We sell ready-to-fly models to club racers, who fly by a live picture from the aircraft. They want a small racing quadcopter that needs only their own battery, goggles and radio, and that they can mend at the field.

1. Volume is 2,000 a year. It is a mid-priced product: cost matters, but so does how it flies.
2. It flies in the 210 mm class, measured diagonally between motor axes. It takes trade five-inch propellers with a 5 mm bore, held by M5 nuts.
3. With propellers and antenna fitted, it goes into a case compartment of 320 x 320 x 120 mm.
4. Dry mass is no more than 320 g.
5. It carries 0.26 kg, the pilot's battery and an action camera, held by a 20 mm strap.
6. The battery is a four-cell lithium polymer pack, 16.8 V when full, with an XT60 connector.
7. The structure takes 10 N of thrust at each rotor. In short bursts, total thrust is at least four times the weight with full payload.
8. Circuit boards use the trade's 30.5 x 30.5 mm M3 hole pattern, so that pilots can replace them.
9. The pilot's camera is the 19 mm wide type with an M2 screw in each side. Its angle can be set from level to 45 degrees up, and it stays there.
10. Video goes out on 5.8 GHz through an antenna with an SMA connector. Control comes in on 2.4 GHz.
11. It is used outdoors in dry weather, on grass and dusty ground. Crashes are normal. A pilot must be able to change a damaged arm or propeller with hand tools and no soldering.

---

## What the rotors ask of the frame

Four rotors at 10 N give 40 N. With an estimated dry mass of 338 g, flying mass is 598 g. At full thrust the payload presses on its deck with 0.26/0.598 x 40 = 17 N.

Each arm is a cantilever with 10 N at its end. Stiffness matters as much as strength, because the flight controller corrects attitude many times a second and must not excite the arms. I want the first bending mode above 100 Hz.

Crash loads aren't given. I therefore make the arm the part that gives way, and make it easy to change.

## Getting a camera cage between the propellers

The blades sweep 127.2 mm, and the cage stands partly in their plane.

| Motor layout, 210 mm diagonal | Gap between left and right discs | Result |
|---|---|---|
| Square X, 148.4 mm each way | 21.2 mm | The cage is 24.5 mm over its posts, so blades hit the end posts |
| Wide X, 161 x 134.6 mm | 33.8 mm | 4.7 mm from blade tip to the nearest post |

The wide X wins. It leaves 7.4 mm between front and rear discs, which is small but enough for stiff, short blades.

The payload goes on top. The bottom deck stands only 2.5 mm off the ground, so a pack underneath would need long legs.

The post screws' heads stand 1.65 mm above the top deck and could pierce a cell in a crash. A 5 mm pad of firm foam therefore lies under the pack. It has a hole over each of the four heads there, which end 3.35 mm below its face and can still be reached with a key.

The decks are 35 mm apart. The three stacked boards end in studs 1.3 mm under the top deck, and the strap has about 6 mm above the transmitter board.

## Arms that can be changed

A one-piece frame saves bolts, but one split arm scraps it all. I use four separate arms between the bottom deck and a clamp plate, with two M3 bolts each. The nuts are captive in the clamp plate, so one 2 mm key works from below. The outer bolt also belongs to the board pattern. It lies 1.9 mm off the arm's axis, so alternate arms are turned over and one part serves all corners.

The lever from clamp edge to motor is 78.4 mm, and the shank is 9.5 x 5 mm.

| Arm | Stiffness, 3EI/L³ | Verdict |
|---|---|---|
| Glass-filled nylon, solid, 7 GPa | 4.3 N/mm | About 49 Hz with 45 g at the tip: too soft |
| Carbon laminate, solid, 50 GPa | 31 N/mm | Stiffer than it need be, and 6 g more over four arms than with slots |
| 7075-T6, slotted, I about 52 mm⁴ | 23 N/mm | About 114 Hz, bends before it breaks, but heavy |
| Carbon laminate, slotted, I about 62 mm⁴ | 19 N/mm | About 104 Hz; best for mass, dearer stock, splits when overloaded |

I choose slotted carbon for mass, and for the decks and clamp plate too, because 320 g is a limit. These plates weigh about 53 g; the same outlines in aluminium would weigh 53 x 2.7/1.55 = 92 g. The price is dearer stock and arms that split instead of bending, though they are changed the same way. Slots of 4 and 5 mm, which aluminium allows, would leave a carbon arm at about 114 x √(50/72) = 95 Hz, so they are 3 and 4 mm wide. The 104 Hz is only 4% over my aim, on an assumed modulus and a rigid root. It must be measured on a built frame, and the slots narrowed if it falls short.

The highest shank stress is at the first slot: 10 x 68.4 / (6.5 x 5²/6) = 25 MPa, against about 500. An arm splits at roughly 200 N on the motor. Whether the clamp plate, deck and motor shaft outlast it has still to be worked out, then tried in crashes.

The top deck spans 56 mm between its middle posts. With 17 N spread over it, M = 119 N mm and the slotted section sees 14 MPa.

## Motors that keep their propellers on

Each propeller sits directly on an outrunner with a 22 x 5 mm stator wound for 2,300 rpm/V. That gives 4.15 mN m per ampere: 0.07 N m at 17 A and 0.11 at 27 A. I estimate 9.3 N of static thrust at 0.11 N m. Hover needs 1.5 N a rotor, so 0.11 x 1.5/9.3 = 0.018 N m, a quarter of the rating.

Two 684 bearings carry the shaft, which slides through them. Thrust goes through a clip and washer into the lower bearing: 10 N, where a small deep-groove bearing takes about a quarter of its static rating as thrust, here 225/4 = 56 N.

Clockwise rotors have left-hand shafts and nuts, so drag tightens all four nuts.

## Pieces, materials and processes

| Piece | Material | Process, and what it asks |
|---|---|---|
| Arms | Carbon laminate, 5 mm | Routed, edges sanded so that they don't chafe the wires; flat outline, rounded inside corners |
| Decks, clamp plate | Carbon laminate, 1.5 and 2 mm | The same |
| Camera side plates | Phenolic laminate, 1.5 mm | Routed; cheaper than carbon, and they hold only the camera |
| Posts | 6061-T6 | Turned, drilled through, which saves 1.8 g over blind holes, and tapped at both ends |
| Motor base, bell cap | 6061-T6 | Turned, then milled |
| Flux ring | Mild steel | Turned from tube; it carries the magnets' flux |
| Shafts | 420 stainless | Headed, thread rolled, hardened, ground |
| Guards, bumper | TPU | Moulded; 1 degree of draft; the guards' floors are 1.5 mm thick, which saves 2 g over 2.5 mm |
| Propellers | Polycarbonate | Moulded, bore reamed |
| Speed and flight controllers | FR4 | Etched, placed and reflowed |

Wound stators, magnets, bearings, camera, transmitter, receiver, antenna, connectors, fasteners and the pack's foam pad are bought.

Metal spacers carry screw clamp through the soft guards and bumper, so the joints can't creep loose.

## Power, wires and radio

The four-in-one speed controller is lowest, clamped on 3 mm spacers. The flight controller stands on rubber mounts above it, which isolate its inertial sensor. The transmitter is on top.

The pack should give about 45 A at rated torque, and the controller holds it to 95 A in bursts. The XT60 takes 60 A continuously. A tie binds both battery wires to a post, so a pull doesn't reach the solder. Three wires from each motor lie on its arm under a tie.

The frame conducts and shades radio. The video antenna therefore stands above the top deck. The 31 mm control aerial, a quarter wave at 2.4 GHz, points out of the cage below the propellers.

## Setting the camera

Two M2 screws pull the side plates against the case, and friction holds the angle. The camera can turn to 51 degrees either way. The plates' tabs sit in both decks, and their shoulders stand 0.04 mm proud of the posts at each end, so the decks nip them.

## Assembly and field repair

Arms and clamp plate go on the bottom deck first, then guards and motors. The speed controller follows and is soldered while the cage is open. Next come the other boards, harnesses, bumper, camera, posts and top deck, and the pack's pad is stuck on. Propellers are last.

To change an arm, the pilot cuts its wire tie, takes out four motor screws and two arm bolts, and draws it outward. The motor stays on its wires. The outer bolt also threads into a rubber mount's foot, which must be nipped up again with a 5 mm spanner. The 3 mm board spacer on that bolt comes loose and has to be put back. A propeller needs only an 8 mm spanner for its nut.

## Check against the brief

| Need | Verdict |
|---|---|
| 2,000 a year, mid-priced | Processes suit the volume; not costed, so parts and labour must be priced before release |
| 210 mm class, five-inch propellers | Met: 209.9 mm diagonal, 5 mm shanks, M5 |
| Case 320 x 320 x 120 mm | Met: 288 x 262 x 108 mm, battery lead folded in |
| 320 g dry | **Missed**: estimated 338 g, 6% over, before the two controllers' components |
| 0.26 kg payload, 20 mm strap | Met by calculation: 14 MPa in the deck, against about 500, and 30 mm slots for the strap. That the pad keeps the pack off the post screws' heads in a crash must be proved in drop tests before release |
| Four cells, XT60 | Met; no fuse or switch in the main lead, so the plug is the isolator |
| 10 N a rotor | Met by calculation: 25 MPa in the arm |
| Thrust four times weight | To be tested; 4 x 9.3 x 95/108 = 33 N, about five and a half times |
| 30.5 mm boards | Met: 3.2 mm holes at 30.5 x 30.5 mm in all three; a new speed controller needs soldering |
| Camera 0 to 45 degrees | Range met; hold in a crash to be tested |
| Video and control radio | Connector and bands met; range to be tested; the buyer must say which radio protocol the receiver needs |
| Dry outdoor use, field repair | To be tested; the bearings have only shields |

The dry mass is 324 g of pieces and about 14 g of wires, but counts the speed and flight controllers as bare boards. As 320 g is a limit, another 18 g and the mass of their components must come off before release, and the lightened aircraft must be weighed. Titanium screws in the frame and motors would save about 28.6 x (1 - 4.43/7.85) = 12 g, but the buyer has to agree to their price. The last 6 g and the components' share have to be worked out, most likely in the motors, which weigh 34 g each. The model has neither of these changes yet. The arm slots also cost stiffness in twist. At rated torque a 1.5 Ah pack lasts only about 1.5/45 h, or two minutes.

design.py (build123d, millimetres) builds the pieces and their assembly, and ends with product, the parts list, where each made piece names the folder of its shop programs. Its other words: bodies: what moves as one, the first standing still; joins: how the copies of a body hold; joints: a tree, each at 0 in the pose drawn; holds_by: the pair that keeps a setting, or hand, or load; cables: drawn only; order: each copy with the way it comes from, and how far; show: about six seconds of the product at work; in_place: wound, tied or threaded where it sits; carries: the load of its use; yearly: how many are made in a year; spec: the ratings, loads, sizes and flows of such a product; drives: what moves each axis; tools: tool points with their payload; balances: it walks, flies, swims or balances. Part 1 of 2:

FILE: design.py
"""210 mm FPV racing quadcopter: x to its right, y to its nose, z up."""
import math

from build123d import *


# ---------------------------------------------------------------- layout
MOTOR_X, MOTOR_Y = 80.5, 67.3  # a wide X
ARM_ANGLE = math.degrees(math.atan2(MOTOR_Y, MOTOR_X))
ARM_REACH = math.hypot(MOTOR_X, MOTOR_Y)
ROTORS = {"front right": (1, 1, 7), "front left": (-1, 1, 44), "rear left": (-1, -1, 72), "rear right": (1, -1, -1)}  # side, end, angle of the first blade
CORNERS = [(sx, sy) for sx, sy, _ in ROTORS.values()]
STACK = 30.5  # standard board pattern, M3
M3_CLEAR = 3.2
FLANGE_D, HEAD_SEAT_D = 6.9, 7.3  # M3 flanged button heads and their counterbores
DRAFT = 1

# ---------------------------------------------------------------- frame; outlines are (x, y, corner radius)
ARM_STOCK = DECK_STOCK = "carbon fibre laminate"
SIDE_STOCK = "phenolic laminate"
DECK_Z, DECK_T, TOP_T, SIDE_T = 2.5, 2, 1.5, 1.5
ARM_T, ARM_W = 5, 9.5
CLAMP_T = 2
PRESS_NUT_D, PRESS_NUT_H, PRESS_HOLE, PRESS_KNURL = 5.6, 1.5, 4.2, 4.28  # captive nuts: an arm is changed from below with one key
POST_D, POST_L = 5, 35
POST_THREAD, POST_BORE, POST_CHAMFER = 7, 2.5, 0.25
POST_X, POST_INNER_Y, POST_END_Y = 9.75, 28, 70
POSTS = [(sx * POST_X, y) for y in (POST_END_Y, POST_INNER_Y, -POST_INNER_Y, -POST_END_Y) for sx in (1, -1)]
ROOT_BOLT = (7, 6)  # inner bolt of each arm
ARM_BOLTS = [(sx * x, sy * y) for x, y in (ROOT_BOLT, (STACK / 2, STACK / 2)) for sx, sy in CORNERS]
ARM_Z = DECK_Z + DECK_T
MOTOR_Z = ARM_Z + ARM_T
TOP_Z = ARM_Z + POST_L

TAIL_LOBE = [(14.1, -74.4, 4), (14.1, -66.5, 4)]
TOP_EDGE = [(4, -68, 3), (6.2, -74.4, 3.5), *TAIL_LOBE, (11.3, -62.5, 3), (11.3, -33, 3), (13.1, -30.5, 3), (13.1, -24.5, 3), (11.3, -21, 2), (16, -15.8, 2),
            (16, 15.8, 2), (11.3, 21, 2), (13.1, 24, 3), (13.1, 73.6, 3.5), (6.4, 73.6, 2.8), (4.6, 63, 4.5)]
TOP_SLOTS = [(12.3, 0, 30, 2.2), (4, 0, 35, 2.4), *((4.2, y, 5.5, 3.2) for y in (30, 42, 54))]  # x, y, length, width; on both sides
TOP_WINDOW = [(1.5, -49.5, 1.5), (3.8, -46, 2), (3.8, -35.5, 2), (1.5, -32.3, 1.5)]
SMA_Y, SMA_HOLE = -60, 6.5
PACK_EDGE, PACK_T, PACK_HOLE = [(10.8, 17, 2), (15.5, 21, 2), (15.5, 36, 3)], 5, 6.5  # the battery's pad: waisted for the strap, with a hole over each screw's head

ROOT_LOBE = [(14.8, 6.2, 3), (23.4, 13.4, 1.5), (16.8, 21.3, 1.5)]  # under and over each arm's root
NOSE = [(13.6, 66, 3), (13.6, 73.7, 3.8), (6, 73.7, 4), (0, 75.3, 5)]
DECK_EDGE = [(5, -71.7, 2), (7, -74.4, 2.5), *TAIL_LOBE, (12.8, -64, 3), (12.8, -28, 12), *((x, -y, r) for x, y, r in ROOT_LOBE[::-1]), *ROOT_LOBE, (12.8, 28, 12), (12.8, 63.5, 3), *NOSE]
DECK_SLOTS = [(0, -48.5, 33, 3), (6, -48.5, 13, 2.6), *((4, y, 7.5, 3) for y in (33, 47.5, 62))]
DECK_WINDOW = [(0, 9, 2), (8.6, 16.6, 2), (8.6, 21, 2)]
CLAMP_EDGE = [(0, 6.4, 3), (12.5, 20.3, 2), (16.8, 21.3, 1.5)]
CLAMP_HOLE = 5

ROOT_GAP = 0.1  # half the gap between the mitred arm roots
ROOT_WIDE = 6.5  # the root's edge beside the stack bolt, from the arm's axis
PAD_EDGE = [(-22, ARM_W / 2, 25), (-12.4, 6.6, 3), (-10.4, 11, 3), (-3.6, 11, 5), (0, 9.8, 3), (3.6, 11, 5), (9, 11, 4), (12.8, 6.4, 8), (25, 0, 2.6)]  # from the motor's axis
TIP_HOLE, TIP_HOLE_AT = 3, 13
PAD_WINDOW = [(-12, 2.75, 2), (-2.75, 2.75, 2.5), (-2.75, 8, 2), (2.75, 8, 2), (2.75, 2.75, 2.5), (10, 2.75, 2)]  # a cross between the motor's feet, which clears the shaft's clip
SHANK_SLOTS = [(35, 58, 3), (60, 90.5, 4)]  # from, to, width: they lighten the arm under its wires, which lie on the webs
ROOT_WINDOW = (15.3, 0.9, 5.5, 7.5, 2)  # x, y, length, width, corner radius: between the bolts, under the clamp plate

SIDE_X = 9.5  # inner face: the bay takes a 19 mm camera
TAB_Y, TAB_W, TAB_H, TAB_PLAY, RELIEF = (38, 59.5), 5, 1.4, 0.1, 1.7
SIDE_NIP = 0.04  # each shoulder stands proud of the posts, so that the decks clamp the plates
SIDE_EDGE = POST_L / 2 + SIDE_NIP
SIDE_REAR = [(37, 0, 1.5), (46.5, 7, 1.2), (32, 13, 1), (32, SIDE_EDGE, 0.5)]  # y, z from the plate's middle
SIDE_FRONT = [(66.5, SIDE_EDGE, 0.5), (66.5, 14.6, 0.5), (60.3, 12.5, 2.5), (60.8, 6.8, 3), (65.5, 3, 3)]
SIDE_NOTCH = [(44.5, SIDE_EDGE, 0.5), (46.5, 14.3, 2.5), (51.5, 14.3, 2.5), (53.5, SIDE_EDGE, 0.5)]
CAMERA_Y, CAMERA_Z, CAMERA_TILT = 60, ARM_Z + POST_L / 2, 20
PIVOT_HOLE, PIVOT_SLIT = 2.1, (5.4, 1.6)  # the slit runs back from the hole

# ---------------------------------------------------------------- guards and bumper
GUARD_Z, GUARD_H, GUARD_WALL, GUARD_END, GUARD_BLEND = 3, 9, 2, -13.5, 0.7
GUARD_GRIP = 0.1  # the soft walls hug the plates, and stay on until the screws are in
GUARD_SEAT, GUARD_FOOT, GUARD_VENT = 2.5, 10.4, 5  # a foot round each screw's counterbore, and a hole under the shaft
BUMPER_H, BUMPER_WALL, BUMPER_END = 4.3, 1.8, 65
BUMPER_SEAT = 1.7
LIMITER_D, LIMITER_HOLE = 4.5, 4.3  # pressed-in metal spacers carry the screws' clamp through the soft floors

# ---------------------------------------------------------------- motor 2205, heights from the arm
MOUNT = (16, 19)  # standard cross of four M3
MOUNT_HOLES = [(d / 2 * math.cos(math.radians(a)), d / 2 * math.sin(math.radians(a))) for d, a in zip(MOUNT * 2, (45, 135, 225, 315))]
BASE_D, BASE_T, FOOT_W, FOOT_H, FOOT_R = 26.5, 3.2, 6.4, 2.1, 2.6
BASE_WINDOW = (9.2, 7.2, 4.6)  # radius, length, width
BEARING_BORE, BEARING_D, BEARING_W = 4, 9, 4  # 684ZZ
BALL_CIRCLE, BALL_D, RACE_PLAY = 6.5, 1.3, 0.01  # the balls in their deep groove hold each inner ring endwise
BEARING_SEAT = BEARING_D - 0.01  # N7, with retaining compound for when the base is hot
JOURNAL_D = BEARING_BORE - 0.01  # f6, oiled: the shaft slides through both bearings, so no press force crosses their balls and the bell can be pulled
TUBE_D, TUBE_H, LAND_D, SHOULDER_D = 10.6, 11, 8, 12
LEAD_IN = 0.3
WASHER_D, WASHER_T = 5.6, 0.3  # the shim is picked to leave 0.05 of end play
STATOR_D, STATOR_H, STATOR_Z, TEETH, TOOTH_W, YOKE_D, SHOE_T, SLOT_GAP = 22, 5, 5, 12, 1.7, 13, 0.8, 1.3
COIL_OVER, COIL_W, TAIL_D, TAIL_R = 1.1, (3.3, 4.7), 1.3, 9.2
GLUE = 0.02
POLES, AIR_GAP, MAGNET_W, MAGNET_H = 14, 0.2, 4.3, 6
BELL_D, RING_Z, RING_H = 27.9, 3.8, 7.1
RING_BORE = 25.2  # the wall carries the magnets' flux from pole to pole
RING_TOP = RING_Z + RING_H
LIP_H, LIP_BORE, LIP_PLAY, CEILING_D, CEILING_Z = 0.8, 23.4, 0.02, 21, 12.7
COMB_H, COMB_SLOT = 1.2, MAGNET_W + 0.05  # the lip's teeth stand between the magnets and space them
PUTTY_R, PUTTY_D, PUTTY_T = 8.5, 3, 0.7
RIM_H, CROWN_D, CROWN_Z, SEAT_D, SEAT_Z = 0.4, 22, 14.3, 11, 17.2
SERRATIONS, SERRATION_DEEP = 12, 0.3  # V-grooves in the seat, which the propeller's hub beds into
VENTS, VENT_IN, VENT_Z, SPOKE_W, VENT_R = 9, 10.7, 11.5, 2.2, 1.3
HUB_BORE, HUB_PRESS, COLLAR_D, COLLAR_T, SPACER_D = 5.5, 0.015, 7, 0.9, 5.4  # pressed with retaining compound; the nut clamps the hub on the collar too
SHAFT_D, SHAFT_TOP, SHAFT_THREAD, SHAFT_PITCH = 5, 32.5, 10.6, 0.8  # standard M5 propeller shaft; one full thread stands above the nut's nylon ring
DIMPLE_D, DIMPLE_DEEP = 2, 0.6  # marks the left-hand thread
SHAFT_END, CLIP_GROOVE, CLIP_D, CLIP_T, GROOVE_W = -1.8, 3.2, 7, 0.6, 0.65  # DIN 6799 3.2

# ---------------------------------------------------------------- propeller, heights from its seat
BLADES, HUB_D, HUB_H = 3, 13.4, 7
HUB_CORES = (4.6, 1.6, 4.5)  # radius, diameter, depth of six lightening holes
EDGE_T = 0.6  # the blade's edges are left blunt so that they fill
BLADE = [  # radius; leading edge y, z; trailing edge y, z; thickness
    (5, 4.1, 4.2, -4.1, 0.8, 2.7), (11, 5.7, 5.2, -5.8, -0.5, 2.3), (17, 6.9, 5.9, -7.2, -1.3, 2.0), (23, 7.6, 6.0, -7.7, -1.3, 1.8),
    (29, 7.9, 5.9, -7.7, -0.8, 1.7), (35, 7.9, 5.6, -7.4, -0.1, 1.6), (41, 7.5, 5.2, -6.9, 0.5, 1.6), (47, 6.9, 4.7, -6.1, 1.0, 1.5),
    (53, 5.9, 4.1, -5.0, 1.4, 1.5), (58, 4.7, 3.5, -3.9, 1.7, 1.4), (61.5, 3.2, 3.1, -3.3, 1.9, 1.3), (63.5, -0.6, 2.4, -3.4, 2.0, 1.0)]
NUT_FLANGE, NUT_AF, NUT_HEX, NUT_H = 10.6, 8, 4.6, 7
INSERT_D, INSERT_Z, INSERT_T, NUT_MOUTH = 6.6, 5.1, 1.6, 6.2  # the nylon ring under the nut's rolled rim

# ---------------------------------------------------------------- board stack
NUT_M3_H, BOARD_T, VTX_T = 2.4, 1.6, 1
STANDOFF_L, STUD_L = 6, 6
STACK_SPACER_L, STACK_BOLT_L = 3, 18
DAMPER_AF, DAMPER_FOOT, DAMPER_THREAD, DAMPER_RUBBER, DAMPER_WAIST, DAMPER_PLATE = 5, 3.8, 3.4, 2.4, 3.2, 0.8  # standard M3 anti-vibration standoff, 7 long
ESC_Z = MOTOR_Z + CLAMP_T + PRESS_NUT_H + STACK_SPACER_L
FC_Z = ESC_Z + BOARD_T + DAMPER_FOOT + DAMPER_RUBBER + DAMPER_PLATE
VTX_Z = FC_Z + BOARD_T + STANDOFF_L
ESC_EDGE = [(22, 14.5, 1), (19, 14.5, 1), (19, 19, 3)]
PHASE_X, PHASE_Y, PHASE_HOLE = 20.2, (12.3, 7.4, 2.5), 1.1
BATTERY_X, BATTERY_Y, BATTERY_HOLE = (-2, -9.2), -15.4, 2.5  # plus, minus
PHASE_JOINT, BATTERY_JOINT = (2.5, 1.7), (4.4, 3.2)  # diameter, height
CAP_D, CAP_L, CAP_Y, CAP_BED = 10, 16, 24, 1  # it lies on the bottom deck, midway between the inner front posts
CAP_LEAD, CAP_PITCH, CAP_PAD, CAP_HOLE = 0.6, 5, (-5.2, 17.5), 0.9
CAP_Z = ARM_Z + CAP_BED + CAP_D / 2
FC_W, FC_R = 37, 3
VTX_EDGE = [(12, 9, 1), (18.3, 12.3, 1), (18.3, 18.3, 2.8), (11.5, 18.3, 1), (11.5, 16, 0.5)]
RECEIVER, RECEIVER_X, RECEIVER_Y, TAPE_T = (12, 17, 3), -2.5, 52, 1  # on the bottom deck under the camera, away from the transmitter and the strap
UFL_AT, UFL_D, UFL_H = (3.5, -6.5), 2, 1.2  # standard U.FL socket on the receiver
SH_DEPTH, SH_H, SH_PITCH, SH_PLUG_OUT, SH_AT = 4.25, 2.9, 1, 2, 17.8  # JST SH
SOCKETS = {  # ways, board, x and y of the mouth, way that it faces; each harness has its own number of ways, so no plug fits a wrong socket
    "esc out": (7, ESC_Z + BOARD_T, 4, 18.2, 90), "esc in": (7, FC_Z + BOARD_T, 4, SH_AT, 90), "spare": (6, FC_Z + BOARD_T, SH_AT, -3.6, 0),
    "camera": (3, FC_Z + BOARD_T, -5.2, SH_AT, 90), "video out": (5, FC_Z + BOARD_T, -5, -SH_AT, -90), "radio": (4, FC_Z + BOARD_T, -SH_AT, 7.5, 180),
    "video in": (5, VTX_Z + VTX_T, -5, -16, -90)}
WAYS = {"Seven": 7, "Six": 6, "Five": 5, "Four": 4, "Three": 3}
USB_Y, USB = 6.3, (5.4, 7.5, 2.5)  # micro-B

# ---------------------------------------------------------------- camera, antenna, leads
CAMERA_W, CAMERA_BACK, CAMERA_FRONT, LENS_D, LENS_TIP, M2_WASHER_T = 19, -7, 2, 12, 9.8, 0.3
LENS_THREAD, CAMERA_BOARD_T, CASE_SCREWS = 8, 1.2, [(7, 7), (-7, -7)]  # M8 x 0.5
SMA_THREAD, SMA_PITCH, SMA_AF, SMA_NUT_H, SMA_STUD, SMA_WASHER_T = 6.35, 25.4 / 36, 8, 1.8, 7, 0.4  # SMA, 1/4-36
SMA_TAIL = 8.5
MMCX_X, MMCX_Y, MMCX_W, MMCX_NOSE, MMCX_DEEP, MMCX_OUT = 4, -16, 3.6, 2.4, 2.3, 10  # standard MMCX; the plug passes inside the post
AERIAL_POST, AERIAL_Z, AERIAL_WAY, AERIAL_DROOP, AERIAL_FROM, AERIAL_L = 4, 20, 124, 25, 5.5, 31  # a quarter wave at 2.4 GHz, out of the cage and below the propellers
COUPLING_Z, COUPLING_H, BOOT_H, STEM_D, STEM_BEND, STEM_L = TOP_Z + TOP_T + 2.8, 7.5, 15, 4, 20, 16.5
ANTENNA_LEAN, ANTENNA_WAY, RADOME_D, RADOME_H = 17, -120, 17.5, 14.5
XT60_W, XT60_T, XT60_L, XT60_PITCH = 15.6, 8.1, 16, 7.2
XT60_AT, XT60_YAW, XT60_DROOP, BOOT_L = (12, -130, 11.6), -4, 30, 15
PHASE_D, PHASE_PITCH, PHASE_Z, BATTERY_D, SIGNAL_D, COAX_D, AERIAL_D = 1.7, 1.75, 1.1, 3.4, 0.7, 1.4, 1.13  # 20, 14 and 28 AWG
LEAD_POST, LEAD_Z = 6, 19.5  # the battery lead is tied to this post, below the propellers
SLEEVE_AT, SLEEVE_L, TIE_AT, TIE_W, TIE_T = -25.5, 11.5, 31.5, 2.5, 0.9
TIE_HEAD = POST_D / 2 + 1.7  # from a post's axis

UP, DOWN = (Align.CENTER, Align.CENTER, Align.MIN), (Align.CENTER, Align.CENTER, Align.MAX)


# ================================================================ sketches
def outline(corners, z=0):
    """A face through (x, y, radius) corners."""
    with BuildSketch(Plane.XY.offset(z)) as face:
        with BuildLine():
            FilletPolyline(*[c[:2] for c in corners], radius=[c[2] for c in corners], close=True)
        make_face()
    return face.sketch


def both_sides(half):
    return [*half, *((-x, y, r) for x, y, r in half[::-1] if x)]


def both_ends(half):
    return [*half, *((x, -y, r) for x, y, r in half[::-1] if y)]


def four_ways(quarter):
    return both_sides([*((x, -y, r) for x, y, r in quarter[::-1]), *quarter])


def turned(points, angle):
    c, s = math.cos(math.radians(angle)), math.sin(math.radians(angle))
    return [(x * c - y * s, x * s + y * c, *more) for x, y, *more in points]


def section(points):
    """Half section (radius, z) of a round piece."""
    with BuildSketch(Plane.XZ) as face:
        Polygon(*points, align=None)
    return face.sketch


def slots(rows):
    """Lengthwise slots, on both sides of the middle."""
    with BuildSketch() as face:
        for x, y, length, width in rows:
            with Locations(*{(x, y), (-x, y)}):
                SlotOverall(length, width, rotation=90)
    return face.sketch


def hexagon(af, z=0):
    with BuildSketch(Plane.XY.offset(z)) as face:
        RegularPolygon(af / 2, 6, major_radius=False)
    return face.sketch


def nut_blank(af, z0, z1):
    """Section of the chamfered round that a hexagon is cut from."""
    face, corner, edge = af * 0.49, af * 0.59, af * 0.06
    return section([(0, z0), (face, z0), (corner, z0 + edge), (corner, z1 - edge), (face, z1), (0, z1)])


TAB_SLOTS = [(SIDE_X + SIDE_T / 2, y, TAB_W + 1, SIDE_T + TAB_PLAY) for y in TAB_Y]  # the tabs' corners bear in the round ends


# ================================================================ frame
def make_bottom_deck():
    with BuildPart() as deck:
        extrude(outline(both_sides(DECK_EDGE)), DECK_T, dir=(0, 0, 1))
        extrude(slots(DECK_SLOTS + TAB_SLOTS), DECK_T, mode=Mode.SUBTRACT)
        for angle in (0, 180):
            extrude(outline(turned(both_sides(DECK_WINDOW), angle)), DECK_T, both=True, mode=Mode.SUBTRACT)
        with Locations(*POSTS, *ARM_BOLTS):
            Hole(M3_CLEAR / 2)
    return deck.part


def make_top_deck():
    with BuildPart() as deck:
        extrude(outline(both_sides(TOP_EDGE)), TOP_T, dir=(0, 0, 1))
        extrude(slots(TOP_SLOTS + TAB_SLOTS), TOP_T, mode=Mode.SUBTRACT)
        extrude(outline(both_sides(TOP_WINDOW)), TOP_T, both=True, mode=Mode.SUBTRACT)
        with Locations(*POSTS):
            Hole(M3_CLEAR / 2)
        with Locations((0, SMA_Y)):
            Hole(SMA_HOLE / 2)
    return deck.part


def make_pack_pad():
    """Keeps the flight battery off the heads of the top screws."""
    with BuildPart() as pad:
        extrude(outline(four_ways(PACK_EDGE)), PACK_T, dir=(0, 0, 1))
        with Locations(*POSTS[2:6]):
            Hole(PACK_HOLE / 2)
    return pad.part


def make_clamp_plate():
    with BuildPart() as plate:
        extrude(outline(four_ways([*ROOT_LOBE[:2], *CLAMP_EDGE[::-1]])), CLAMP_T, dir=(0, 0, 1))
        with Locations(*ARM_BOLTS):
            Hole(PRESS_HOLE / 2)
        Hole(CLAMP_HOLE / 2)
    return plate.part


def make_arm():
    """Along x from the middle of the craft; the mitred root stops just short of both neighbours."""
    a = math.radians(ARM_ANGLE)
    root = turned([(ROOT_GAP, (ROOT_WIDE + ROOT_GAP * math.sin(a)) / math.cos(a), 1), (ROOT_GAP, ROOT_GAP, 1), ((ARM_W / 2 + ROOT_GAP * math.cos(a)) / math.sin(a), ROOT_GAP, 1)], -ARM_ANGLE)
    pad = [(ARM_REACH + u, -v, r) for u, v, r in both_ends(PAD_EDGE)]
    with BuildPart() as arm:
        extrude(outline([*root, *pad, (TIE_AT - 2.5, ARM_W / 2, 3), (TIE_AT - 6.5, ROOT_WIDE, 3)]), ARM_T, dir=(0, 0, 1))
        with Locations(*turned([ROOT_BOLT, (STACK / 2, STACK / 2)], -ARM_ANGLE)):
            Hole(M3_CLEAR / 2)
        with BuildSketch():
            with Locations(ROOT_WINDOW[:2]):
                RectangleRounded(*ROOT_WINDOW[2:])
            for start, end, width in SHANK_SLOTS:
                with Locations(((start + end) / 2, 0)):
                    SlotOverall(end - start, width)
            with Locations((ARM_REACH, 0)):
                add(outline(both_ends(PAD_WINDOW)))
                with PolarLocations(sum(MOUNT) / 4, 4, 45):  # takes both motor patterns, either way up
                    SlotCenterToCenter((MOUNT[1] - MOUNT[0]) / 2, M3_CLEAR)
            with Locations((ARM_REACH + TIP_HOLE_AT, 0)):
                Circle(TIP_HOLE / 2)
        extrude(amount=ARM_T, mode=Mode.SUBTRACT)
    return arm.part


def make_side_plate():
    """Lies flat: x is the craft's y, y its height from the camera's pivot."""
    edge, r = SIDE_EDGE, RELIEF / 2 - 0.05

    def tab(y):  # a relief each side lets the shoulder seat
        a, b = y - TAB_W / 2, y + TAB_W / 2
        return [(a - RELIEF, edge, 0.2), (a - RELIEF, edge - 1.1, r), (a, edge - 1.1, r), (a, edge + TAB_H, 0.4),
                (b, edge + TAB_H, 0.4), (b, edge - 1.1, r), (b + RELIEF, edge - 1.1, r), (b + RELIEF, edge, 0.2)]

    with BuildPart() as plate:
        extrude(outline(both_ends([*SIDE_REAR, *tab(TAB_Y[0]), *SIDE_NOTCH, *tab(TAB_Y[1]), *SIDE_FRONT])), SIDE_T, dir=(0, 0, 1))
        with BuildSketch():
            with Locations((CAMERA_Y, 0)):
                Circle(PIVOT_HOLE / 2)
                SlotOverall(*PIVOT_SLIT, align=(Align.MAX, Align.CENTER))
        extrude(amount=SIDE_T, mode=Mode.SUBTRACT)
    return plate.part


def make_post():
    with BuildPart() as post:
        Cylinder(POST_D / 2, POST_L, align=UP)
        chamfer(post.edges().filter_by(GeomType.CIRCLE), POST_CHAMFER)
        for face in (Plane.XY.offset(POST_L), Plane((0, 0, 0), z_dir=(0, 0, -1))):
            with Locations(face):
                Hole(1.5, POST_THREAD)  # M3
        Cylinder(POST_BORE / 2, POST_L, align=UP, mode=Mode.SUBTRACT)  # drilled through for lightness
    return post.part


# ================================================================ guards
def guard_edge(grow, z):
    """The arm's tip, grown all round."""
    with BuildSketch(Plane.XY.offset(z)) as face:
        add(outline(both_ends([(-40, ARM_W / 2, 1), *PAD_EDGE])))
        offset(amount=grow)
    return face.sketch


def bumper_edge(grow, z):
    """The deck's nose, grown all round."""
    with BuildSketch(Plane.XY.offset(z)) as face:
        add(outline(both_sides([(NOSE[0][0], 55, 1), *NOSE[1:]])))
        offset(amount=grow)
    return face.sketch


def drafted(edge, grow, z0, z1):
    """Opens upward from an outline at z0."""
    return Solid.make_loft([edge(grow, z0).wire(), edge(grow + (z1 - z0) * math.tan(math.radians(DRAFT)), z1).wire()], ruled=True)


def screw_seat(depth, floor):
    return section([(0, 0), (HEAD_SEAT_D / 2 + 0.05, 0), (HEAD_SEAT_D / 2, depth), (LIMITER_HOLE / 2 + 0.03, depth), (LIMITER_HOLE / 2, floor), (0, floor)])


def make_guard(hollow=True):
    with BuildPart() as guard:
        add(drafted(guard_edge, GUARD_WALL, GUARD_Z, GUARD_H))
        fillet([*guard.edges().group_by(Axis.Z)[0], *guard.edges().group_by(Axis.Z)[-1]], GUARD_BLEND)
        split(bisect_by=Plane((GUARD_END, 0, 0), z_dir=(1, 0, math.tan(math.radians(DRAFT)))))
        with Locations(*MOUNT_HOLES):
            Cone(GUARD_FOOT / 2 - 0.3, GUARD_FOOT / 2, GUARD_Z, align=UP)
        if hollow:
            add(drafted(guard_edge, -GUARD_GRIP, ARM_Z, GUARD_H + 1), mode=Mode.SUBTRACT)
            add(guard_pins(), mode=Mode.SUBTRACT)
    return guard.part


def guard_pins():
    """Screw seats, and the opening under the motor's shaft."""
    with BuildPart() as pins:
        with Locations(*MOUNT_HOLES):
            add(Solid.revolve(screw_seat(GUARD_SEAT, ARM_Z).face(), 360, Axis.Z))
        Cone(GUARD_VENT / 2 + 0.1, GUARD_VENT / 2, ARM_Z, align=UP)
    return pins.part


def make_bumper(hollow=True):
    with BuildPart() as bumper:
        add(drafted(bumper_edge, BUMPER_WALL, 0, BUMPER_H))
        fillet([*bumper.edges().group_by(Axis.Z)[0], *bumper.edges().group_by(Axis.Z)[-1]], GUARD_BLEND)
        split(bisect_by=Plane((0, BUMPER_END, 0), z_dir=(0, 1, math.tan(math.radians(DRAFT)))))
        if hollow:
            add(drafted(bumper_edge, -GUARD_GRIP, DECK_Z, BUMPER_H + 1), mode=Mode.SUBTRACT)
            add(bumper_pins(), mode=Mode.SUBTRACT)
    return bumper.part


def bumper_pins():
    with BuildPart() as pins:
        with Locations(*POSTS[:2]):
            add(Solid.revolve(screw_seat(BUMPER_SEAT, DECK_Z).face(), 360, Axis.Z))
    return pins.part


# ================================================================ motor
def foot_gap():
    """The opening between two feet, toward +x."""
    apex = FOOT_W / math.sqrt(2)
    return [(apex, 0, FOOT_R), (apex + 16, -16, 1), (apex + 16, 16, 1)]


def make_motor_base():
    seat, land, low = BEARING_SEAT / 2, LAND_D / 2, WASHER_T + BEARING_W
    with BuildPart() as base:
        revolve(section([(seat + LEAD_IN, 0), (BASE_D / 2, 0), (BASE_D / 2, BASE_T), (SHOULDER_D / 2, BASE_T), (SHOULDER_D / 2, STATOR_Z), (TUBE_D / 2, STATOR_Z),
                         (TUBE_D / 2, TUBE_H - 0.2), (TUBE_D / 2 - 0.2, TUBE_H), (seat + LEAD_IN, TUBE_H), (seat, TUBE_H - LEAD_IN), (seat, TUBE_H - BEARING_W),
                         (land, TUBE_H - BEARING_W), (land, low), (seat, low), (seat, LEAD_IN)]), Axis.Z)
        for angle in range(0, 360, 90):
            extrude(outline(turned(foot_gap(), angle)), FOOT_H, both=True, mode=Mode.SUBTRACT)
        with BuildSketch():
            with PolarLocations(BASE_WINDOW[0], 4):
                SlotOverall(*BASE_WINDOW[1:], rotation=90)
        extrude(amount=BASE_T, mode=Mode.SUBTRACT)
        with Locations(*MOUNT_HOLES):
            Cylinder(1.5, BASE_T, align=UP, mode=Mode.SUBTRACT)  # M3
    return base.part


def vent():
    """The opening between two spokes, toward +x."""
    half = math.pi / VENTS
    side = lambda x: x * math.tan(half) - SPOKE_W / 2 / math.cos(half)
    return both_ends([(VENT_IN, side(VENT_IN), VENT_R), (17, side(17), VENT_R)])


def make_bell_cap():
    lip, bore, low = (RING_BORE - LIP_PLAY) / 2, HUB_BORE / 2, RING_TOP - LIP_H - COMB_H
    with BuildPart() as cap:
        revolve(section([(bore, CEILING_Z), (CEILING_D / 2, CEILING_Z), (LIP_BORE / 2, CEILING_Z - (LIP_BORE - CEILING_D) / 2), (LIP_BORE / 2, low), (lip - 0.2, low), (lip, low + 0.2),
                         (lip, RING_TOP), (BELL_D / 2, RING_TOP), (BELL_D / 2, RING_TOP + RIM_H), (CROWN_D / 2, CROWN_Z), (SEAT_D / 2, CROWN_Z),
                         (SEAT_D / 2, SEAT_Z - LEAD_IN), (SEAT_D / 2 - LEAD_IN, SEAT_Z), (bore, SEAT_Z)]), Axis.Z)
        for k in range(VENTS):
            extrude(outline(turned(vent(), k * 360 / VENTS), VENT_Z), CROWN_Z, dir=(0, 0, 1), mode=Mode.SUBTRACT)
        with BuildSketch(Plane.XY.offset(low)):
            with PolarLocations(LIP_BORE / 2, POLES):
                Rectangle(3, COMB_SLOT)
        extrude(amount=COMB_H, mode=Mode.SUBTRACT)
        with Locations((0, 0, SEAT_Z)):
            with PolarLocations(SEAT_D / 2 - 1, SERRATIONS):
                Box(5, SERRATION_DEEP * math.sqrt(2), SERRATION_DEEP * math.sqrt(2), rotation=(45, 0, 0), mode=Mode.SUBTRACT)
    return cap.part


def make_putty():
    """Each bell is spun on a balancing machine and trimmed to grade G6.3 with a dab under its crown; size and place vary."""
    with BuildPart() as dab:
        with Locations((PUTTY_R, 0, CEILING_Z)):
            Cylinder(PUTTY_D / 2, PUTTY_T, align=DOWN)
        fillet(dab.edges().group_by(Axis.Z)[0], 0.6)
    return dab.part


def make_flux_ring():
    with BuildPart() as ring:
        with BuildSketch(Plane.XY.offset(RING_Z)):
            Circle(BELL_D / 2)
            Circle(RING_BORE / 2, mode=Mode.SUBTRACT)
        extrude(amount=RING_H)
        chamfer(ring.edges().group_by(Axis.Z)[0].sort_by(SortBy.RADIUS)[-1], LEAD_IN)
    return ring.part


def make_motor_shaft(left=False):
    journal, seat, stud, groove = JOURNAL_D / 2, (HUB_BORE + HUB_PRESS) / 2, SHAFT_D / 2, CLIP_GROOVE / 2
    with BuildPart() as shaft:
        revolve(section([(0, SHAFT_END), (journal - LEAD_IN, SHAFT_END), (journal, SHAFT_END + LEAD_IN), (journal, -GROOVE_W), (groove, -GROOVE_W), (groove, 0), (journal, 0),
                         (journal, TUBE_H), (SPACER_D / 2, TUBE_H), (SPACER_D / 2, CEILING_Z - COLLAR_T), (COLLAR_D / 2, CEILING_Z - COLLAR_T), (COLLAR_D / 2, CEILING_Z),
                         (seat, CEILING_Z), (seat, SEAT_Z - 0.8), (stud, SEAT_Z - 0.3), (stud, SHAFT_TOP - 0.5), (stud - 0.5, SHAFT_TOP), (0, SHAFT_TOP)]), Axis.Z)
        if left:
            with Locations((0, 0, SHAFT_TOP)):
                Cone(0, DIMPLE_D / 2, DIMPLE_DEEP, align=DOWN, mode=Mode.SUBTRACT)
    return shaft.part


def make_left_hand_motor_shaft():
    """For the clockwise rotors: drag and blade strikes tighten its nut."""
    return make_motor_shaft(left=True)


def make_stator_core():
    with BuildPart() as core:
        with BuildSketch(Plane.XY.offset(STATOR_Z)):
            Circle(STATOR_D / 2)
            Circle(STATOR_D / 2 - SHOE_T, mode=Mode.SUBTRACT)
            with PolarLocations(STATOR_D / 2, TEETH, 180 / TEETH):
                Rectangle(4 * SHOE_T, SLOT_GAP, mode=Mode.SUBTRACT)
            with PolarLocations((STATOR_D + YOKE_D) / 4 - SHOE_T / 2, TEETH):
                Rectangle((STATOR_D - YOKE_D) / 2, TOOTH_W)
            Circle(YOKE_D / 2)
            Circle(TUBE_D / 2 + GLUE, mode=Mode.SUBTRACT)
        extrude(amount=STATOR_H)
    return core.part


def make_windings():
    """Twelve coils, their cross-overs, and three phase tails that reach down through the base."""
    with BuildPart() as coil:
        for radius, width in zip((YOKE_D / 2 + 0.2, STATOR_D / 2 - SHOE_T - 0.35), COIL_W):
            with BuildSketch(Plane.YZ.offset(radius)):
                RectangleRounded(width, STATOR_H + 2 * COIL_OVER, 1.2)
        loft()
        Box(STATOR_D, TOOTH_W, STATOR_H, mode=Mode.SUBTRACT)
    with BuildPart() as windings:
        with Locations((0, 0, STATOR_Z + STATOR_H / 2)):
            with PolarLocations(0, TEETH):
                add(coil.part)
        with BuildSketch(Plane.XY.offset(STATOR_Z - COIL_OVER)):
            Circle(TAIL_R + 0.4)
            Circle(TAIL_R - 0.6, mode=Mode.SUBTRACT)
        extrude(amount=0.6)
        with Locations(*[(-TAIL_R, k * PHASE_PITCH, 0.5) for k in (-1, 0, 1)]):
            Cylinder(TAIL_D / 2, STATOR_Z - COIL_OVER, align=UP)
    return windings.part


def make_magnet():
    with BuildPart() as magnet:
        with BuildSketch(Plane.XY.offset(RING_TOP - LIP_H - MAGNET_H)):
            Circle(RING_BORE / 2 - GLUE)
            Circle(STATOR_D / 2 + AIR_GAP, mode=Mode.SUBTRACT)
            Rectangle(RING_BORE, MAGNET_W, align=(Align.MIN, Align.CENTER), mode=Mode.INTERSECT)
        extrude(amount=MAGNET_H)
    return magnet.part


def make_ring(bore, outside, height):
    with BuildPart() as ring:
        Cylinder(outside / 2, height, align=UP)
        Hole(bore / 2)
    return ring.part


def make_bearing_outer():
    with BuildPart() as ring:
        Cylinder(BEARING_D / 2, BEARING_W, align=UP)
        chamfer(ring.edges().filter_by(GeomType.CIRCLE), 0.15)
        Hole(2.9)
        with Locations((0, 0, 0), (0, 0, BEARING_W)):
            Cylinder(3.8, 0.6, mode=Mode.SUBTRACT)  # the shields lie below the faces
        with Locations((0, 0, BEARING_W / 2)):
            Torus(BALL_CIRCLE / 2, BALL_D / 2)
    return ring.part


def make_bearing_inner():
    with BuildPart() as ring:
        add(make_ring(BEARING_BORE, 5.6, BEARING_W))
        with Locations((0, 0, BEARING_W / 2)):
            Torus(BALL_CIRCLE / 2, BALL_D / 2 + RACE_PLAY, mode=Mode.SUBTRACT)  # raceway
    return ring.part


def make_thrust_washer():
    return make_ring(BEARING_BORE + 0.1, WASHER_D, WASHER_T)


def make_e_clip():
    with BuildPart() as clip:
        with BuildSketch():
            Circle(CLIP_D / 2)
            Circle(CLIP_GROOVE / 2, mode=Mode.SUBTRACT)
            Polygon((0, -1.35), (1.2, -1.35), (4, -2.2), (4, 2.2), (1.2, 1.35), (0, 1.35), align=None, mode=Mode.SUBTRACT)
            with PolarLocations(1.7, 2, 120, 240):
                Circle(0.75, mode=Mode.SUBTRACT)
        extrude(amount=CLIP_T)
    return clip.part


# ================================================================ propellers
def blade_section(row, hand):
    """A flat-bottomed aerofoil, thickest a third back from its leading edge."""
    r, y0, z0, y1, z1, thick = row
    y0, y1, edge = hand * y0, hand * y1, EDGE_T / 2
    with BuildSketch(Plane.YZ.offset(r)) as face:
        with BuildLine():
            Polyline((y0, z0 + edge), (y0, z0 - edge), (y1, z1 - edge), (y1, z1 + edge))
            Spline((y1, z1 + edge), (y0 + (y1 - y0) / 3, z0 + (z1 - z0) / 3 + thick - edge), (y0, z0 + edge))
        make_face()
    return face.sketch


def make_propeller(hand):
    """hand 1 lifts when it turns anticlockwise, seen from above."""
    with BuildPart() as blade:
        loft([blade_section(row, hand) for row in BLADE])
    with BuildPart() as propeller:
        Cone(HUB_D / 2, HUB_D / 2 - 0.07, HUB_H, align=UP)
        fillet(propeller.edges().group_by(Axis.Z)[-1], 0.3)
        with PolarLocations(0, BLADES):
            add(blade.part)
        with Locations(Plane((0, 0, 0), z_dir=(0, 0, -1))):
            CounterSinkHole(SHAFT_D / 2, SHAFT_D / 2 + LEAD_IN, counter_sink_angle=90)  # reamed: it centres on the shaft's ground shank
        with PolarLocations(HUB_CORES[0], 2 * BLADES, 30):
            Cone(HUB_CORES[1] / 2, HUB_CORES[1] / 2 - 0.08, HUB_CORES[2], align=UP, mode=Mode.SUBTRACT)
    return propeller.part


def make_propeller_ccw():
    return make_propeller(1)


def make_propeller_cw():
    return make_propeller(-1)


def make_propeller_nut():
    with BuildPart() as nut:
        revolve(nut_blank(NUT_AF, 0, NUT_HEX), Axis.Z)
        extrude(hexagon(NUT_AF), NUT_HEX, mode=Mode.INTERSECT)
        revolve(section([(0, 0), (NUT_FLANGE / 2, 0), (NUT_FLANGE / 2, 0.8), (3.8, 1.6), (3.8, NUT_H - 0.7), (3.2, NUT_H), (0, NUT_H)]), Axis.Z)
        revolve(section([(0, INSERT_Z), (INSERT_D / 2, INSERT_Z), (INSERT_D / 2, INSERT_Z + INSERT_T - 0.2), (NUT_MOUTH / 2, INSERT_Z + INSERT_T), (NUT_MOUTH / 2, NUT_H), (0, NUT_H)]), Axis.Z, mode=Mode.SUBTRACT)
        Hole(SHAFT_D / 2)
    return nut.part


def make_nut_insert():
    with BuildPart() as ring:
        with Locations((0, 0, INSERT_Z)):
            Cylinder(INSERT_D / 2, INSERT_T, align=UP)
        chamfer(ring.edges().group_by(Axis.Z)[-1], (INSERT_D - NUT_MOUTH) / 2)
        Hole(SHAFT_D / 2)
    return ring.part


# ================================================================ boards
def make_board(edge, hole, thick=BOARD_T, more=()):
    with BuildPart() as board:
        extrude(outline(four_ways(edge)), thick, dir=(0, 0, 1))
        with GridLocations(STACK, STACK, 2, 2):
            Hole(hole / 2)
        for x, y, d in more:
            with Locations((x, y)):
                Hole(d / 2)
    return board.part


PHASE_PADS = [(sx * PHASE_X, sy * y) for sx, sy in CORNERS for y in PHASE_Y]
BATTERY_PADS = [(x, BATTERY_Y) for x in BATTERY_X]
CAP_PADS = [(CAP_PAD[0] + sx * CAP_PITCH / 2, CAP_PAD[1]) for sx in (1, -1)]


def make_speed_controller():
    return make_board(ESC_EDGE, M3_CLEAR, more=[(*p, d) for pads, d in ((PHASE_PADS, PHASE_HOLE), (BATTERY_PADS, BATTERY_HOLE), (CAP_PADS, CAP_HOLE)) for p in pads])


def make_flight_controller():
    return make_board([(FC_W / 2, FC_W / 2, FC_R)], M3_CLEAR)


def make_transmitter():
    with BuildPart() as unit:
        add(make_board(VTX_EDGE, M3_CLEAR, VTX_T))
        with Locations(Plane((MMCX_X, MMCX_Y, VTX_T + MMCX_W / 2), (1, 0, 0), (0, -1, 0))):
            Box(MMCX_W, MMCX_W, 5, align=DOWN)  # MMCX socket
            Hole(MMCX_NOSE / 2 - 0.01, MMCX_DEEP)
    return unit.part


def make_video_plug():
    """Straight MMCX crimp plug; the socket's face is z = 0."""
    nose, body = MMCX_NOSE / 2, MMCX_W / 2
    with BuildPart() as plug:
        revolve(section([(0, 0.1 - MMCX_DEEP), (nose - 0.2, 0.1 - MMCX_DEEP), (nose, 0.4 - MMCX_DEEP), (nose, 0), (body, 0), (body, 4), (1.3, 4.4), (1.3, MMCX_OUT), (0, MMCX_OUT)]), Axis.Z)
    return plug.part


def make_transmitter_shield():
    with BuildPart() as can:
        Box(19, 22, 2, align=DOWN)
        fillet(can.edges().filter_by(Axis.Z), 1)
    return can.part


def make_receiver():
    with BuildPart() as unit:
        Box(*RECEIVER, align=UP)
        fillet(unit.edges().filter_by(Axis.Y), 1)
        with Locations((*UFL_AT, RECEIVER[2])):
            Cylinder(UFL_D / 2, UFL_H, align=UP)
    return unit.part


def make_aerial_plug():
    """U.FL plug; its lead leaves toward -x."""
    with BuildPart() as plug:
        Cylinder(UFL_D / 2 + 0.4, 2, align=UP)
        with Locations((0, 0, UFL_H)):
            Box(3.5, 1.6, 1.6, align=(Align.MAX, Align.CENTER, Align.CENTER))
        Cylinder(UFL_D / 2 - 0.01, UFL_H, align=UP, mode=Mode.SUBTRACT)
    return plug.part


def make_foam_tape():
    with BuildPart() as tape:
        Box(RECEIVER[0] - 2, RECEIVER[1] - 2, TAPE_T, align=UP)
    return tape.part


def make_socket(ways):
    """The mouth lies at x = 0 and faces +x; two keyways stop a reversed plug."""
    with BuildPart() as socket:
        Box(SH_DEPTH, ways + 2, SH_H, align=(Align.MAX, Align.CENTER, Align.MIN))
        with Locations((0, 0, SH_H / 2)):
            Box(6, ways + 0.6, 1.9, mode=Mode.SUBTRACT)
        with Locations((0, 0, SH_H / 2 - 0.5)):
            Box(6, ways + 1.3, 0.6, mode=Mode.SUBTRACT)
    return socket.part


def make_plug(ways):
    with BuildPart() as plug:
        with Locations((0, 0, SH_H / 2)):
            Box(3, ways + 0.62, 1.92, align=(Align.MAX, Align.CENTER, Align.CENTER))  # tight in its socket
            Box(SH_PLUG_OUT, ways + 1.6, 2.5, align=(Align.MIN, Align.CENTER, Align.CENTER))
        with Locations((0, 0, SH_H / 2 - 0.5)):
            Box(3, ways + 1.2, 0.5, align=(Align.MAX, Align.CENTER, Align.CENTER))
    return plug.part


def make_usb_socket():
    depth, wide, high = USB
    with BuildPart() as socket:
        with BuildSketch(Plane.YZ):
            Polygon((-wide / 2, high), (-wide / 2, 1), (-wide / 2 + 1, 0), (wide / 2 - 1, 0), (wide / 2, 1), (wide / 2, high), align=None)
        extrude(amount=-depth)
        offset(amount=-0.3, openings=socket.faces().sort_by(Axis.X)[-1], kind=Kind.INTERSECTION)
        with Locations((-depth + 0.2, 0, 1.6)):
            Box(4.2, 5, 0.6, align=(Align.MIN, Align.CENTER, Align.CENTER))  # tongue
    return socket.part


def make_capacitor():
    """Lies lengthwise ahead of the board; its leads are bent aside and up into their holes."""
    with BuildPart() as capacitor:
        with Locations(Plane((0, CAP_Y, CAP_Z), z_dir=(0, 1, 0))):
            Cylinder(CAP_D / 2, CAP_L, align=UP)
        fillet(capacitor.edges().filter_by(GeomType.CIRCLE), 0.6)
        for x, y in CAP_PADS:
            x0 = x - CAP_PAD[0]
            with BuildLine() as lead:
                FilletPolyline((x0, CAP_Y + 0.5, CAP_Z), (x0, CAP_Y - 1.5, CAP_Z), (x, y, ESC_Z - 2), (x, y, ESC_Z + BOARD_T + 0.3), radius=1)
            with BuildSketch(Plane.XZ.offset(-CAP_Y - 0.5)):
                with Locations((x0, CAP_Z)):
                    Circle(CAP_LEAD / 2)
            sweep(path=lead.line)
    return capacitor.part

def make_staking():
    """A bed between the capacitor and the bottom deck keeps vibration off the leads."""
    with BuildPart() as bed:
        with BuildSketch(Plane.XY.offset(ARM_Z)):
            with Locations((0, CAP_Y + CAP_L / 2)):
                SlotOverall(CAP_L - 3, CAP_D / 2, rotation=90)
        extrude(amount=CAP_D / 2)
        with Locations(Plane((0, CAP_Y, CAP_Z), z_dir=(0, 1, 0))):
            Cylinder(CAP_D / 2, CAP_L, align=UP, mode=Mode.SUBTRACT)
    return bed.part


def make_damper_foot():
    """Clamps the speed controller hard on its spacer; the bolt stops short of the floor."""
    with BuildPart() as foot:
        revolve(nut_blank(DAMPER_AF, 0, DAMPER_FOOT), Axis.Z)
        extrude(hexagon(DAMPER_AF), DAMPER_FOOT, mode=Mode.INTERSECT)
        Cylinder(1.5, DAMPER_THREAD, align=UP, mode=Mode.SUBTRACT)
    return foot.part


def make_damper_rubber():
    """The only link between the frame and the flight controller's inertial sensor."""
    end, z0, z1 = DAMPER_AF / 2 - 0.2, DAMPER_FOOT, DAMPER_FOOT + DAMPER_RUBBER
    with BuildPart() as rubber:
        with BuildSketch(Plane.XZ):
            with BuildLine():
                Polyline((end, z0), (0, z0), (0, z1), (end, z1))
                ThreePointArc((end, z1), (DAMPER_WAIST / 2, (z0 + z1) / 2), (end, z0))
            make_face()
        revolve(axis=Axis.Z)
    return rubber.part


def make_damper_stud():
    """The flight controller lies on z = 0."""
    with BuildPart() as stud:
        revolve(section([(0, -DAMPER_PLATE), (DAMPER_AF / 2, -DAMPER_PLATE), (DAMPER_AF / 2, 0), (1.5, 0), (1.5, STUD_L - 0.3), (1.2, STUD_L), (0, STUD_L)]), Axis.Z)
    return stud.part


def make_standoff(length):
    """Male-female M3, stud upward. Each thread is engaged about 4 deep, stops short of its floor and carries only the boards."""
    with BuildPart() as standoff:
        revolve(nut_blank(5.5, 0, length), Axis.Z)
        extrude(hexagon(5.5), length, mode=Mode.INTERSECT)
        revolve(section([(0, length), (1.5, length), (1.5, length + STUD_L - 0.3), (1.2, length + STUD_L), (0, length + STUD_L)]), Axis.Z)
        Cylinder(1.5, length - 1, align=UP, mode=Mode.SUBTRACT)
    return standoff.part


def make_solder_joint(hole, d, high):
    """A wire's stripped end, bent down through its plated hole and soldered."""
    with BuildPart() as joint:
        Cylinder(d / 2, high, align=UP)
        fillet(joint.edges().group_by(Axis.Z)[-1], 0.4 * d)
        Cylinder(hole / 2, BOARD_T, align=DOWN)
    return joint.part


# ================================================================ camera, about its pivot, looking along +y
def make_camera_case():
    half = CAMERA_W / 2
    with BuildPart() as case:
        with BuildSketch(Plane.YZ):
            Polygon((CAMERA_BACK, -half), (CAMERA_FRONT - 1.8, -half), (CAMERA_FRONT, 1.8 - half), (CAMERA_FRONT, half - 1.8), (CAMERA_FRONT - 1.8, half), (CAMERA_BACK, half), align=None)
        extrude(amount=half, both=True)
        with Locations(Plane((0, CAMERA_BACK, 0), z_dir=(0, 1, 0))):
            Cylinder(5.2, CAMERA_FRONT - CAMERA_BACK + 2.3, align=UP)  # lens mount
            Box(CAMERA_W - 2.4, CAMERA_W - 2.4, 3.5, align=UP, mode=Mode.SUBTRACT)
            Hole(LENS_THREAD / 2)
        for x, z in CASE_SCREWS:
            with Locations(Plane((x, CAMERA_BACK, z), z_dir=(0, 1, 0))):
                Cylinder(1.8, 4, align=UP)
                Cylinder(0.8, 3.6, align=UP, mode=Mode.SUBTRACT)  # M1.6
        for sx in (1, -1):
            with Locations(Plane((sx * half, 0, 0), z_dir=(sx, 0, 0))):
                Hole(1, 4)  # M2 brass inserts
    return case.part


def make_camera_lens():
    with BuildPart() as lens:
        with BuildSketch():
            Polygon((0, -2), (LENS_THREAD / 2, -2), (LENS_THREAD / 2, 4.8), (LENS_D / 2, 5.6), (LENS_D / 2, LENS_TIP - 0.5), (LENS_D / 2 - 0.5, LENS_TIP), (4.6, LENS_TIP), (3.4, LENS_TIP - 1), (0, LENS_TIP - 1), align=None)
        revolve(axis=Axis.Y)
    return lens.part


def make_camera_glass():
    with BuildPart() as glass:
        with BuildSketch():
            with BuildLine():
                Polyline((0, LENS_TIP), (0, LENS_TIP - 1), (3.4, LENS_TIP - 1))
                TangentArc((0, LENS_TIP), (3.4, LENS_TIP - 1), tangent=(1, 0))
            make_face()
        revolve(axis=Axis.Y)
    return glass.part


CAMERA_PORT = (CAMERA_BACK - 4.2, 6)  # y, z of its socket's face


def make_camera_board():
    with BuildPart() as board:
        with Locations(Plane((0, CAMERA_BACK, 0), (1, 0, 0), (0, -1, 0))):
            Box(CAMERA_W - 0.6, CAMERA_W - 0.6, CAMERA_BOARD_T, align=UP)
            Box(7, 7, 1.5, align=DOWN)  # image sensor
            with Locations((0, CAMERA_PORT[1])):
                Box(7, 3.4, CAMERA_BACK - CAMERA_PORT[0], align=UP)
            with Locations(*CASE_SCREWS):
                Hole(0.9)
    return board.part


def make_case_screw():
    """Pan head M1.6x4."""
    with BuildPart() as screw:
        revolve(section([(0, -4), (0.6, -4), (0.8, -3.8), (0.8, 0), (1.5, 0), (1.5, 0.6), (1.1, 1), (0, 1)]), Axis.Z)
        with Locations((0, 0, 1)):
            with PolarLocations(0, 2, 0, 180):
                Box(1.6, 0.35, 1.2, mode=Mode.SUBTRACT)
    return screw.part


# ================================================================ antenna, about the jack's axis
def make_sma_jack():
    """Straight bulkhead jack; its hexagon bears under the deck at z = 0."""
    with BuildPart() as jack:
        extrude(hexagon(SMA_AF), -1.8)
        Cylinder(SMA_THREAD / 2, TOP_T + SMA_STUD, align=UP)
        Cylinder(2.6, 4, align=DOWN)
        Cylinder(1.5, SMA_TAIL, align=DOWN)  # crimp ferrule
        with Locations((0, 0, TOP_T + SMA_STUD)):
            Hole(2.3, 2)
    return jack.part


def make_nut(d, af, high):
    with BuildPart() as nut:
        revolve(nut_blank(af, 0, high), Axis.Z)
        extrude(hexagon(af), high, mode=Mode.INTERSECT)
        Hole(d / 2)
    return nut.part


COUPLING_DEEP = TOP_Z + TOP_T + SMA_STUD - COUPLING_Z


def make_antenna_plug():
    with BuildPart() as plug:
        revolve(nut_blank(SMA_AF, 1.2, COUPLING_H), Axis.Z)
        extrude(hexagon(SMA_AF), COUPLING_H, mode=Mode.INTERSECT)
        Cylinder(3.85, 2, align=UP)
        Cylinder(SMA_THREAD / 2, COUPLING_DEEP, align=UP, mode=Mode.SUBTRACT)
    return plug.part


def stem_end():
    """Plane at the top of the stem, which leans toward +x."""
    lean = math.radians(ANTENNA_LEAN)
    x, z = STEM_BEND * (1 - math.cos(lean)), COUPLING_H + BOOT_H + STEM_BEND * math.sin(lean)
    return Plane((x + STEM_L * math.sin(lean), 0, z + STEM_L * math.cos(lean)), z_dir=(math.sin(lean), 0, math.cos(lean)))


def make_antenna_stem():
    z = COUPLING_H
    with BuildPart() as stem:
        revolve(section([(0, z), (3.1, z), (3.1, z + 7), (2.7, z + 7.4), (2.7, z + 8), (2.9, z + 8.3), (2.8, z + 10), (2.5, z + 10.3), (2.5, z + BOOT_H), (0, z + BOOT_H)]), Axis.Z)
        with BuildLine() as path:
            end = stem_end()
            TangentArc((0, 0, z + BOOT_H), end.origin - end.z_dir * STEM_L, tangent=(0, 0, 1))
            Line(end.origin - end.z_dir * STEM_L, end.origin)
        with BuildSketch(Plane.XY.offset(z + BOOT_H)):
            Circle(STEM_D / 2)
        sweep(path=path.line)
    return stem.part


def make_antenna_cap():
    with BuildPart() as cap:
        with Locations((0, 0, 4)):
            Cylinder(RADOME_D / 2, RADOME_H, align=UP)
        fillet(cap.edges().filter_by(GeomType.CIRCLE), 1.2)
        Cone(2.6, 3.4, 4, align=UP)
        with Locations((0, 0, 5.2)):
            Cylinder(RADOME_D / 2 - 1.2, RADOME_H - 2.4, align=UP, mode=Mode.SUBTRACT)
            Cylinder(1.1, 8, align=UP)  # feed
            with Locations((0, 0, 8)):
                Cylinder(6.5, 0.8, align=UP)  # radiating element
    return cap.part


# ================================================================ leads
def make_xt60_housing():
    """The wires enter at y = 0; the mouth faces -y."""
    w, t = XT60_W / 2, XT60_T / 2
    keyed = lambda less: [(w - less, t - less), (-w + 2.4 + less / 2, t - less), (-w + less, t - 2.4 - less / 2), (-w + less, 2.4 + less / 2 - t), (-w + 2.4 + less / 2, less - t), (w - less, less - t)]
    with BuildPart() as housing:
        with BuildSketch(Plane.XZ) as face:
            Polygon(*keyed(0), align=None)
            fillet(face.vertices(), 0.8)
        extrude(amount=XT60_L)
        with BuildSketch(Plane.XZ.offset(XT60_L)):
            Polygon(*keyed(0.9), align=None)
        extrude(amount=-8, mode=Mode.SUBTRACT)
        with BuildSketch(Plane.XZ):
            with GridLocations(XT60_PITCH, 0, 2, 1):
                Circle(1.75)
        extrude(amount=XT60_L, mode=Mode.SUBTRACT)
        with BuildSketch(Plane.XZ):
            with GridLocations(XT60_PITCH, 0, 2, 1):
                Circle(2.8)
        extrude(amount=2, mode=Mode.SUBTRACT)
        with Locations((0.6, -4, t), (0.6, -4, -t)):
            Box(10, 5, 0.8, mode=Mode.SUBTRACT)  # finger grips
    return housing.part


def make_xt60_pin():
    with BuildPart() as pin:
        with BuildSketch():
            Polygon((0, 2), (2, 2), (2, -2), (1.75, -2), (1.75, 1.5 - XT60_L), (1.2, 1 - XT60_L), (0, 1 - XT60_L), align=None)
        revolve(axis=Axis.Y)
    return pin.part


def make_plug_sleeve():
    r = BATTERY_D / 2
    with BuildPart() as sleeve:
        with BuildSketch():
            Polygon((2, -2), (2.4, -2), (2.4, 4), (r + 0.45, 6), (r + 0.45, BOOT_L), (r, BOOT_L), (r, 5), (2, 3), align=None)
        revolve(axis=Axis.Y)
    return sleeve.part


def make_lead_sleeve():
    with BuildPart() as sleeve:
        with BuildSketch(Plane((SLEEVE_AT, 0, PHASE_Z), (0, 1, 0), (1, 0, 0))):
            SlotCenterToCenter(2 * PHASE_PITCH, 2 * PHASE_Z)
            SlotCenterToCenter(2 * PHASE_PITCH, PHASE_D, mode=Mode.SUBTRACT)
        extrude(amount=SLEEVE_L)
    return sleeve.part


def make_cable_tie():
    """Drawn tight round the arm and its three wires; z = 0 is the arm's top."""
    w, top, flat = ARM_W / 2, PHASE_Z + PHASE_D / 2, PHASE_PITCH + 0.5
    with BuildPart() as tie:
        with BuildSketch(Plane.YZ):
            loop = Polygon((w, -ARM_T), (w, 0), (flat, top), (-flat, top), (-w, 0), (-w, -ARM_T), align=None)
            offset(amount=TIE_T)
            add(loop, mode=Mode.SUBTRACT)
        extrude(amount=TIE_W / 2, both=True)
        with BuildSketch(Plane.XY.offset(-ARM_T - 3.2)):
            with Locations((0, 1.4 - w)):
                RectangleRounded(4.2, 4, 0.7)
        extrude(amount=3)
    return tie.part


def make_lead_tie():
    """Drawn tight on the slant round a post and both battery wires, it takes every pull off the solder joints; the origin is on the post's axis."""
    post, far = POST_D / 2, POST_D / 2 + 2 * BATTERY_D + 0.1
    with BuildPart() as tie:
        with BuildSketch(Plane((0, 0, 0), (1, 0, 0), (0, 1, 1))):
            loop = add(outline([(-post, -5.2, 2.4), (far, -3.9, 1.4), (far, 3.9, 1.4), (-post, 5.2, 2.4)]))
            offset(amount=TIE_T)
            add(loop, mode=Mode.SUBTRACT)
        extrude(amount=TIE_W / 2, both=True)
        with BuildSketch(Plane((0, 0, 0), (1, 0, 0), (0, 1, 1))):
            with Locations((-TIE_HEAD, 0)):
                RectangleRounded(3, 4, 0.7)
        extrude(amount=2.1, both=True)
    return tie.part


TIE_TAIL = Location((TIE_HEAD, 0, 0), (0, AERIAL_DROOP, 0))


def make_aerial_tie():
    """Drawn tight round a post; its uncut tail points out and down, and carries the aerial."""
    with BuildPart() as tie:
        with BuildSketch():
            Circle(POST_D / 2 + TIE_T)
            Circle(POST_D / 2, mode=Mode.SUBTRACT)
        extrude(amount=TIE_W / 2, both=True)
        with BuildSketch():
            with Locations((TIE_HEAD, 0)):
                RectangleRounded(3, 4, 0.7)
        extrude(amount=2.1, both=True)
        with Locations(TIE_TAIL):
            Box(AERIAL_FROM + AERIAL_L, TIE_T, TIE_W, align=(Align.MIN, Align.CENTER, Align.CENTER))
    return tie.part


def make_aerial():
    """The bared core of the coaxial lead, beside the tie's tail in one heat-shrink sleeve."""
    with BuildPart() as aerial:
        with BuildSketch(Plane.YZ.offset(AERIAL_FROM)):
            with Locations((-AERIAL_D / 2, 0)):
                RectangleRounded(TIE_T + AERIAL_D + 0.6, TIE_W + 0.8, 0.7)
            Rectangle(TIE_T, TIE_W, mode=Mode.SUBTRACT)
        extrude(amount=AERIAL_L)
    return aerial.part


# ================================================================ screws and nuts
def make_button_screw(length):
    """ISO 7380 M3."""
    with BuildPart() as screw:
        with BuildSketch(Plane.XZ):
            with BuildLine():
                Polyline((1.15, 1.65), (0, 1.65), (0, -length), (1.15, -length), (1.5, 0.35 - length), (1.5, 0), (2.85, 0), (2.85, 0.25))
                RadiusArc((2.85, 0.25), (1.15, 1.65), -3.2)
            make_face()
        revolve(axis=Axis.Z)
        extrude(hexagon(2, 1.65), -1.1, mode=Mode.SUBTRACT)
    return screw.part


def make_flanged_screw(length):
    """ISO 7380-2 M3."""
    with BuildPart() as screw:
        with BuildSketch(Plane.XZ):
            with BuildLine():
                Polyline((1.15, 1.65), (0, 1.65), (0, -length), (1.15, -length), (1.5, 0.35 - length), (1.5, 0), (FLANGE_D / 2, 0), (FLANGE_D / 2, 0.6), (2.6, 0.7))
                RadiusArc((2.6, 0.7), (1.15, 1.65), -3.2)
            make_face()
        revolve(axis=Axis.Z)
        extrude(hexagon(2, 1.65), -1.1, mode=Mode.SUBTRACT)
    return screw.part


def make_camera_screw():
    """ISO 4762 M2x5."""
    with BuildPart() as screw:
        revolve(section([(0, -5), (0.75, -5), (1, -4.75), (1, 0), (1.9, 0), (1.9, 1.8), (1.75, 2), (0, 2)]), Axis.Z)
        extrude(hexagon(1.5, 2), -1.1, mode=Mode.SUBTRACT)
    return screw.part
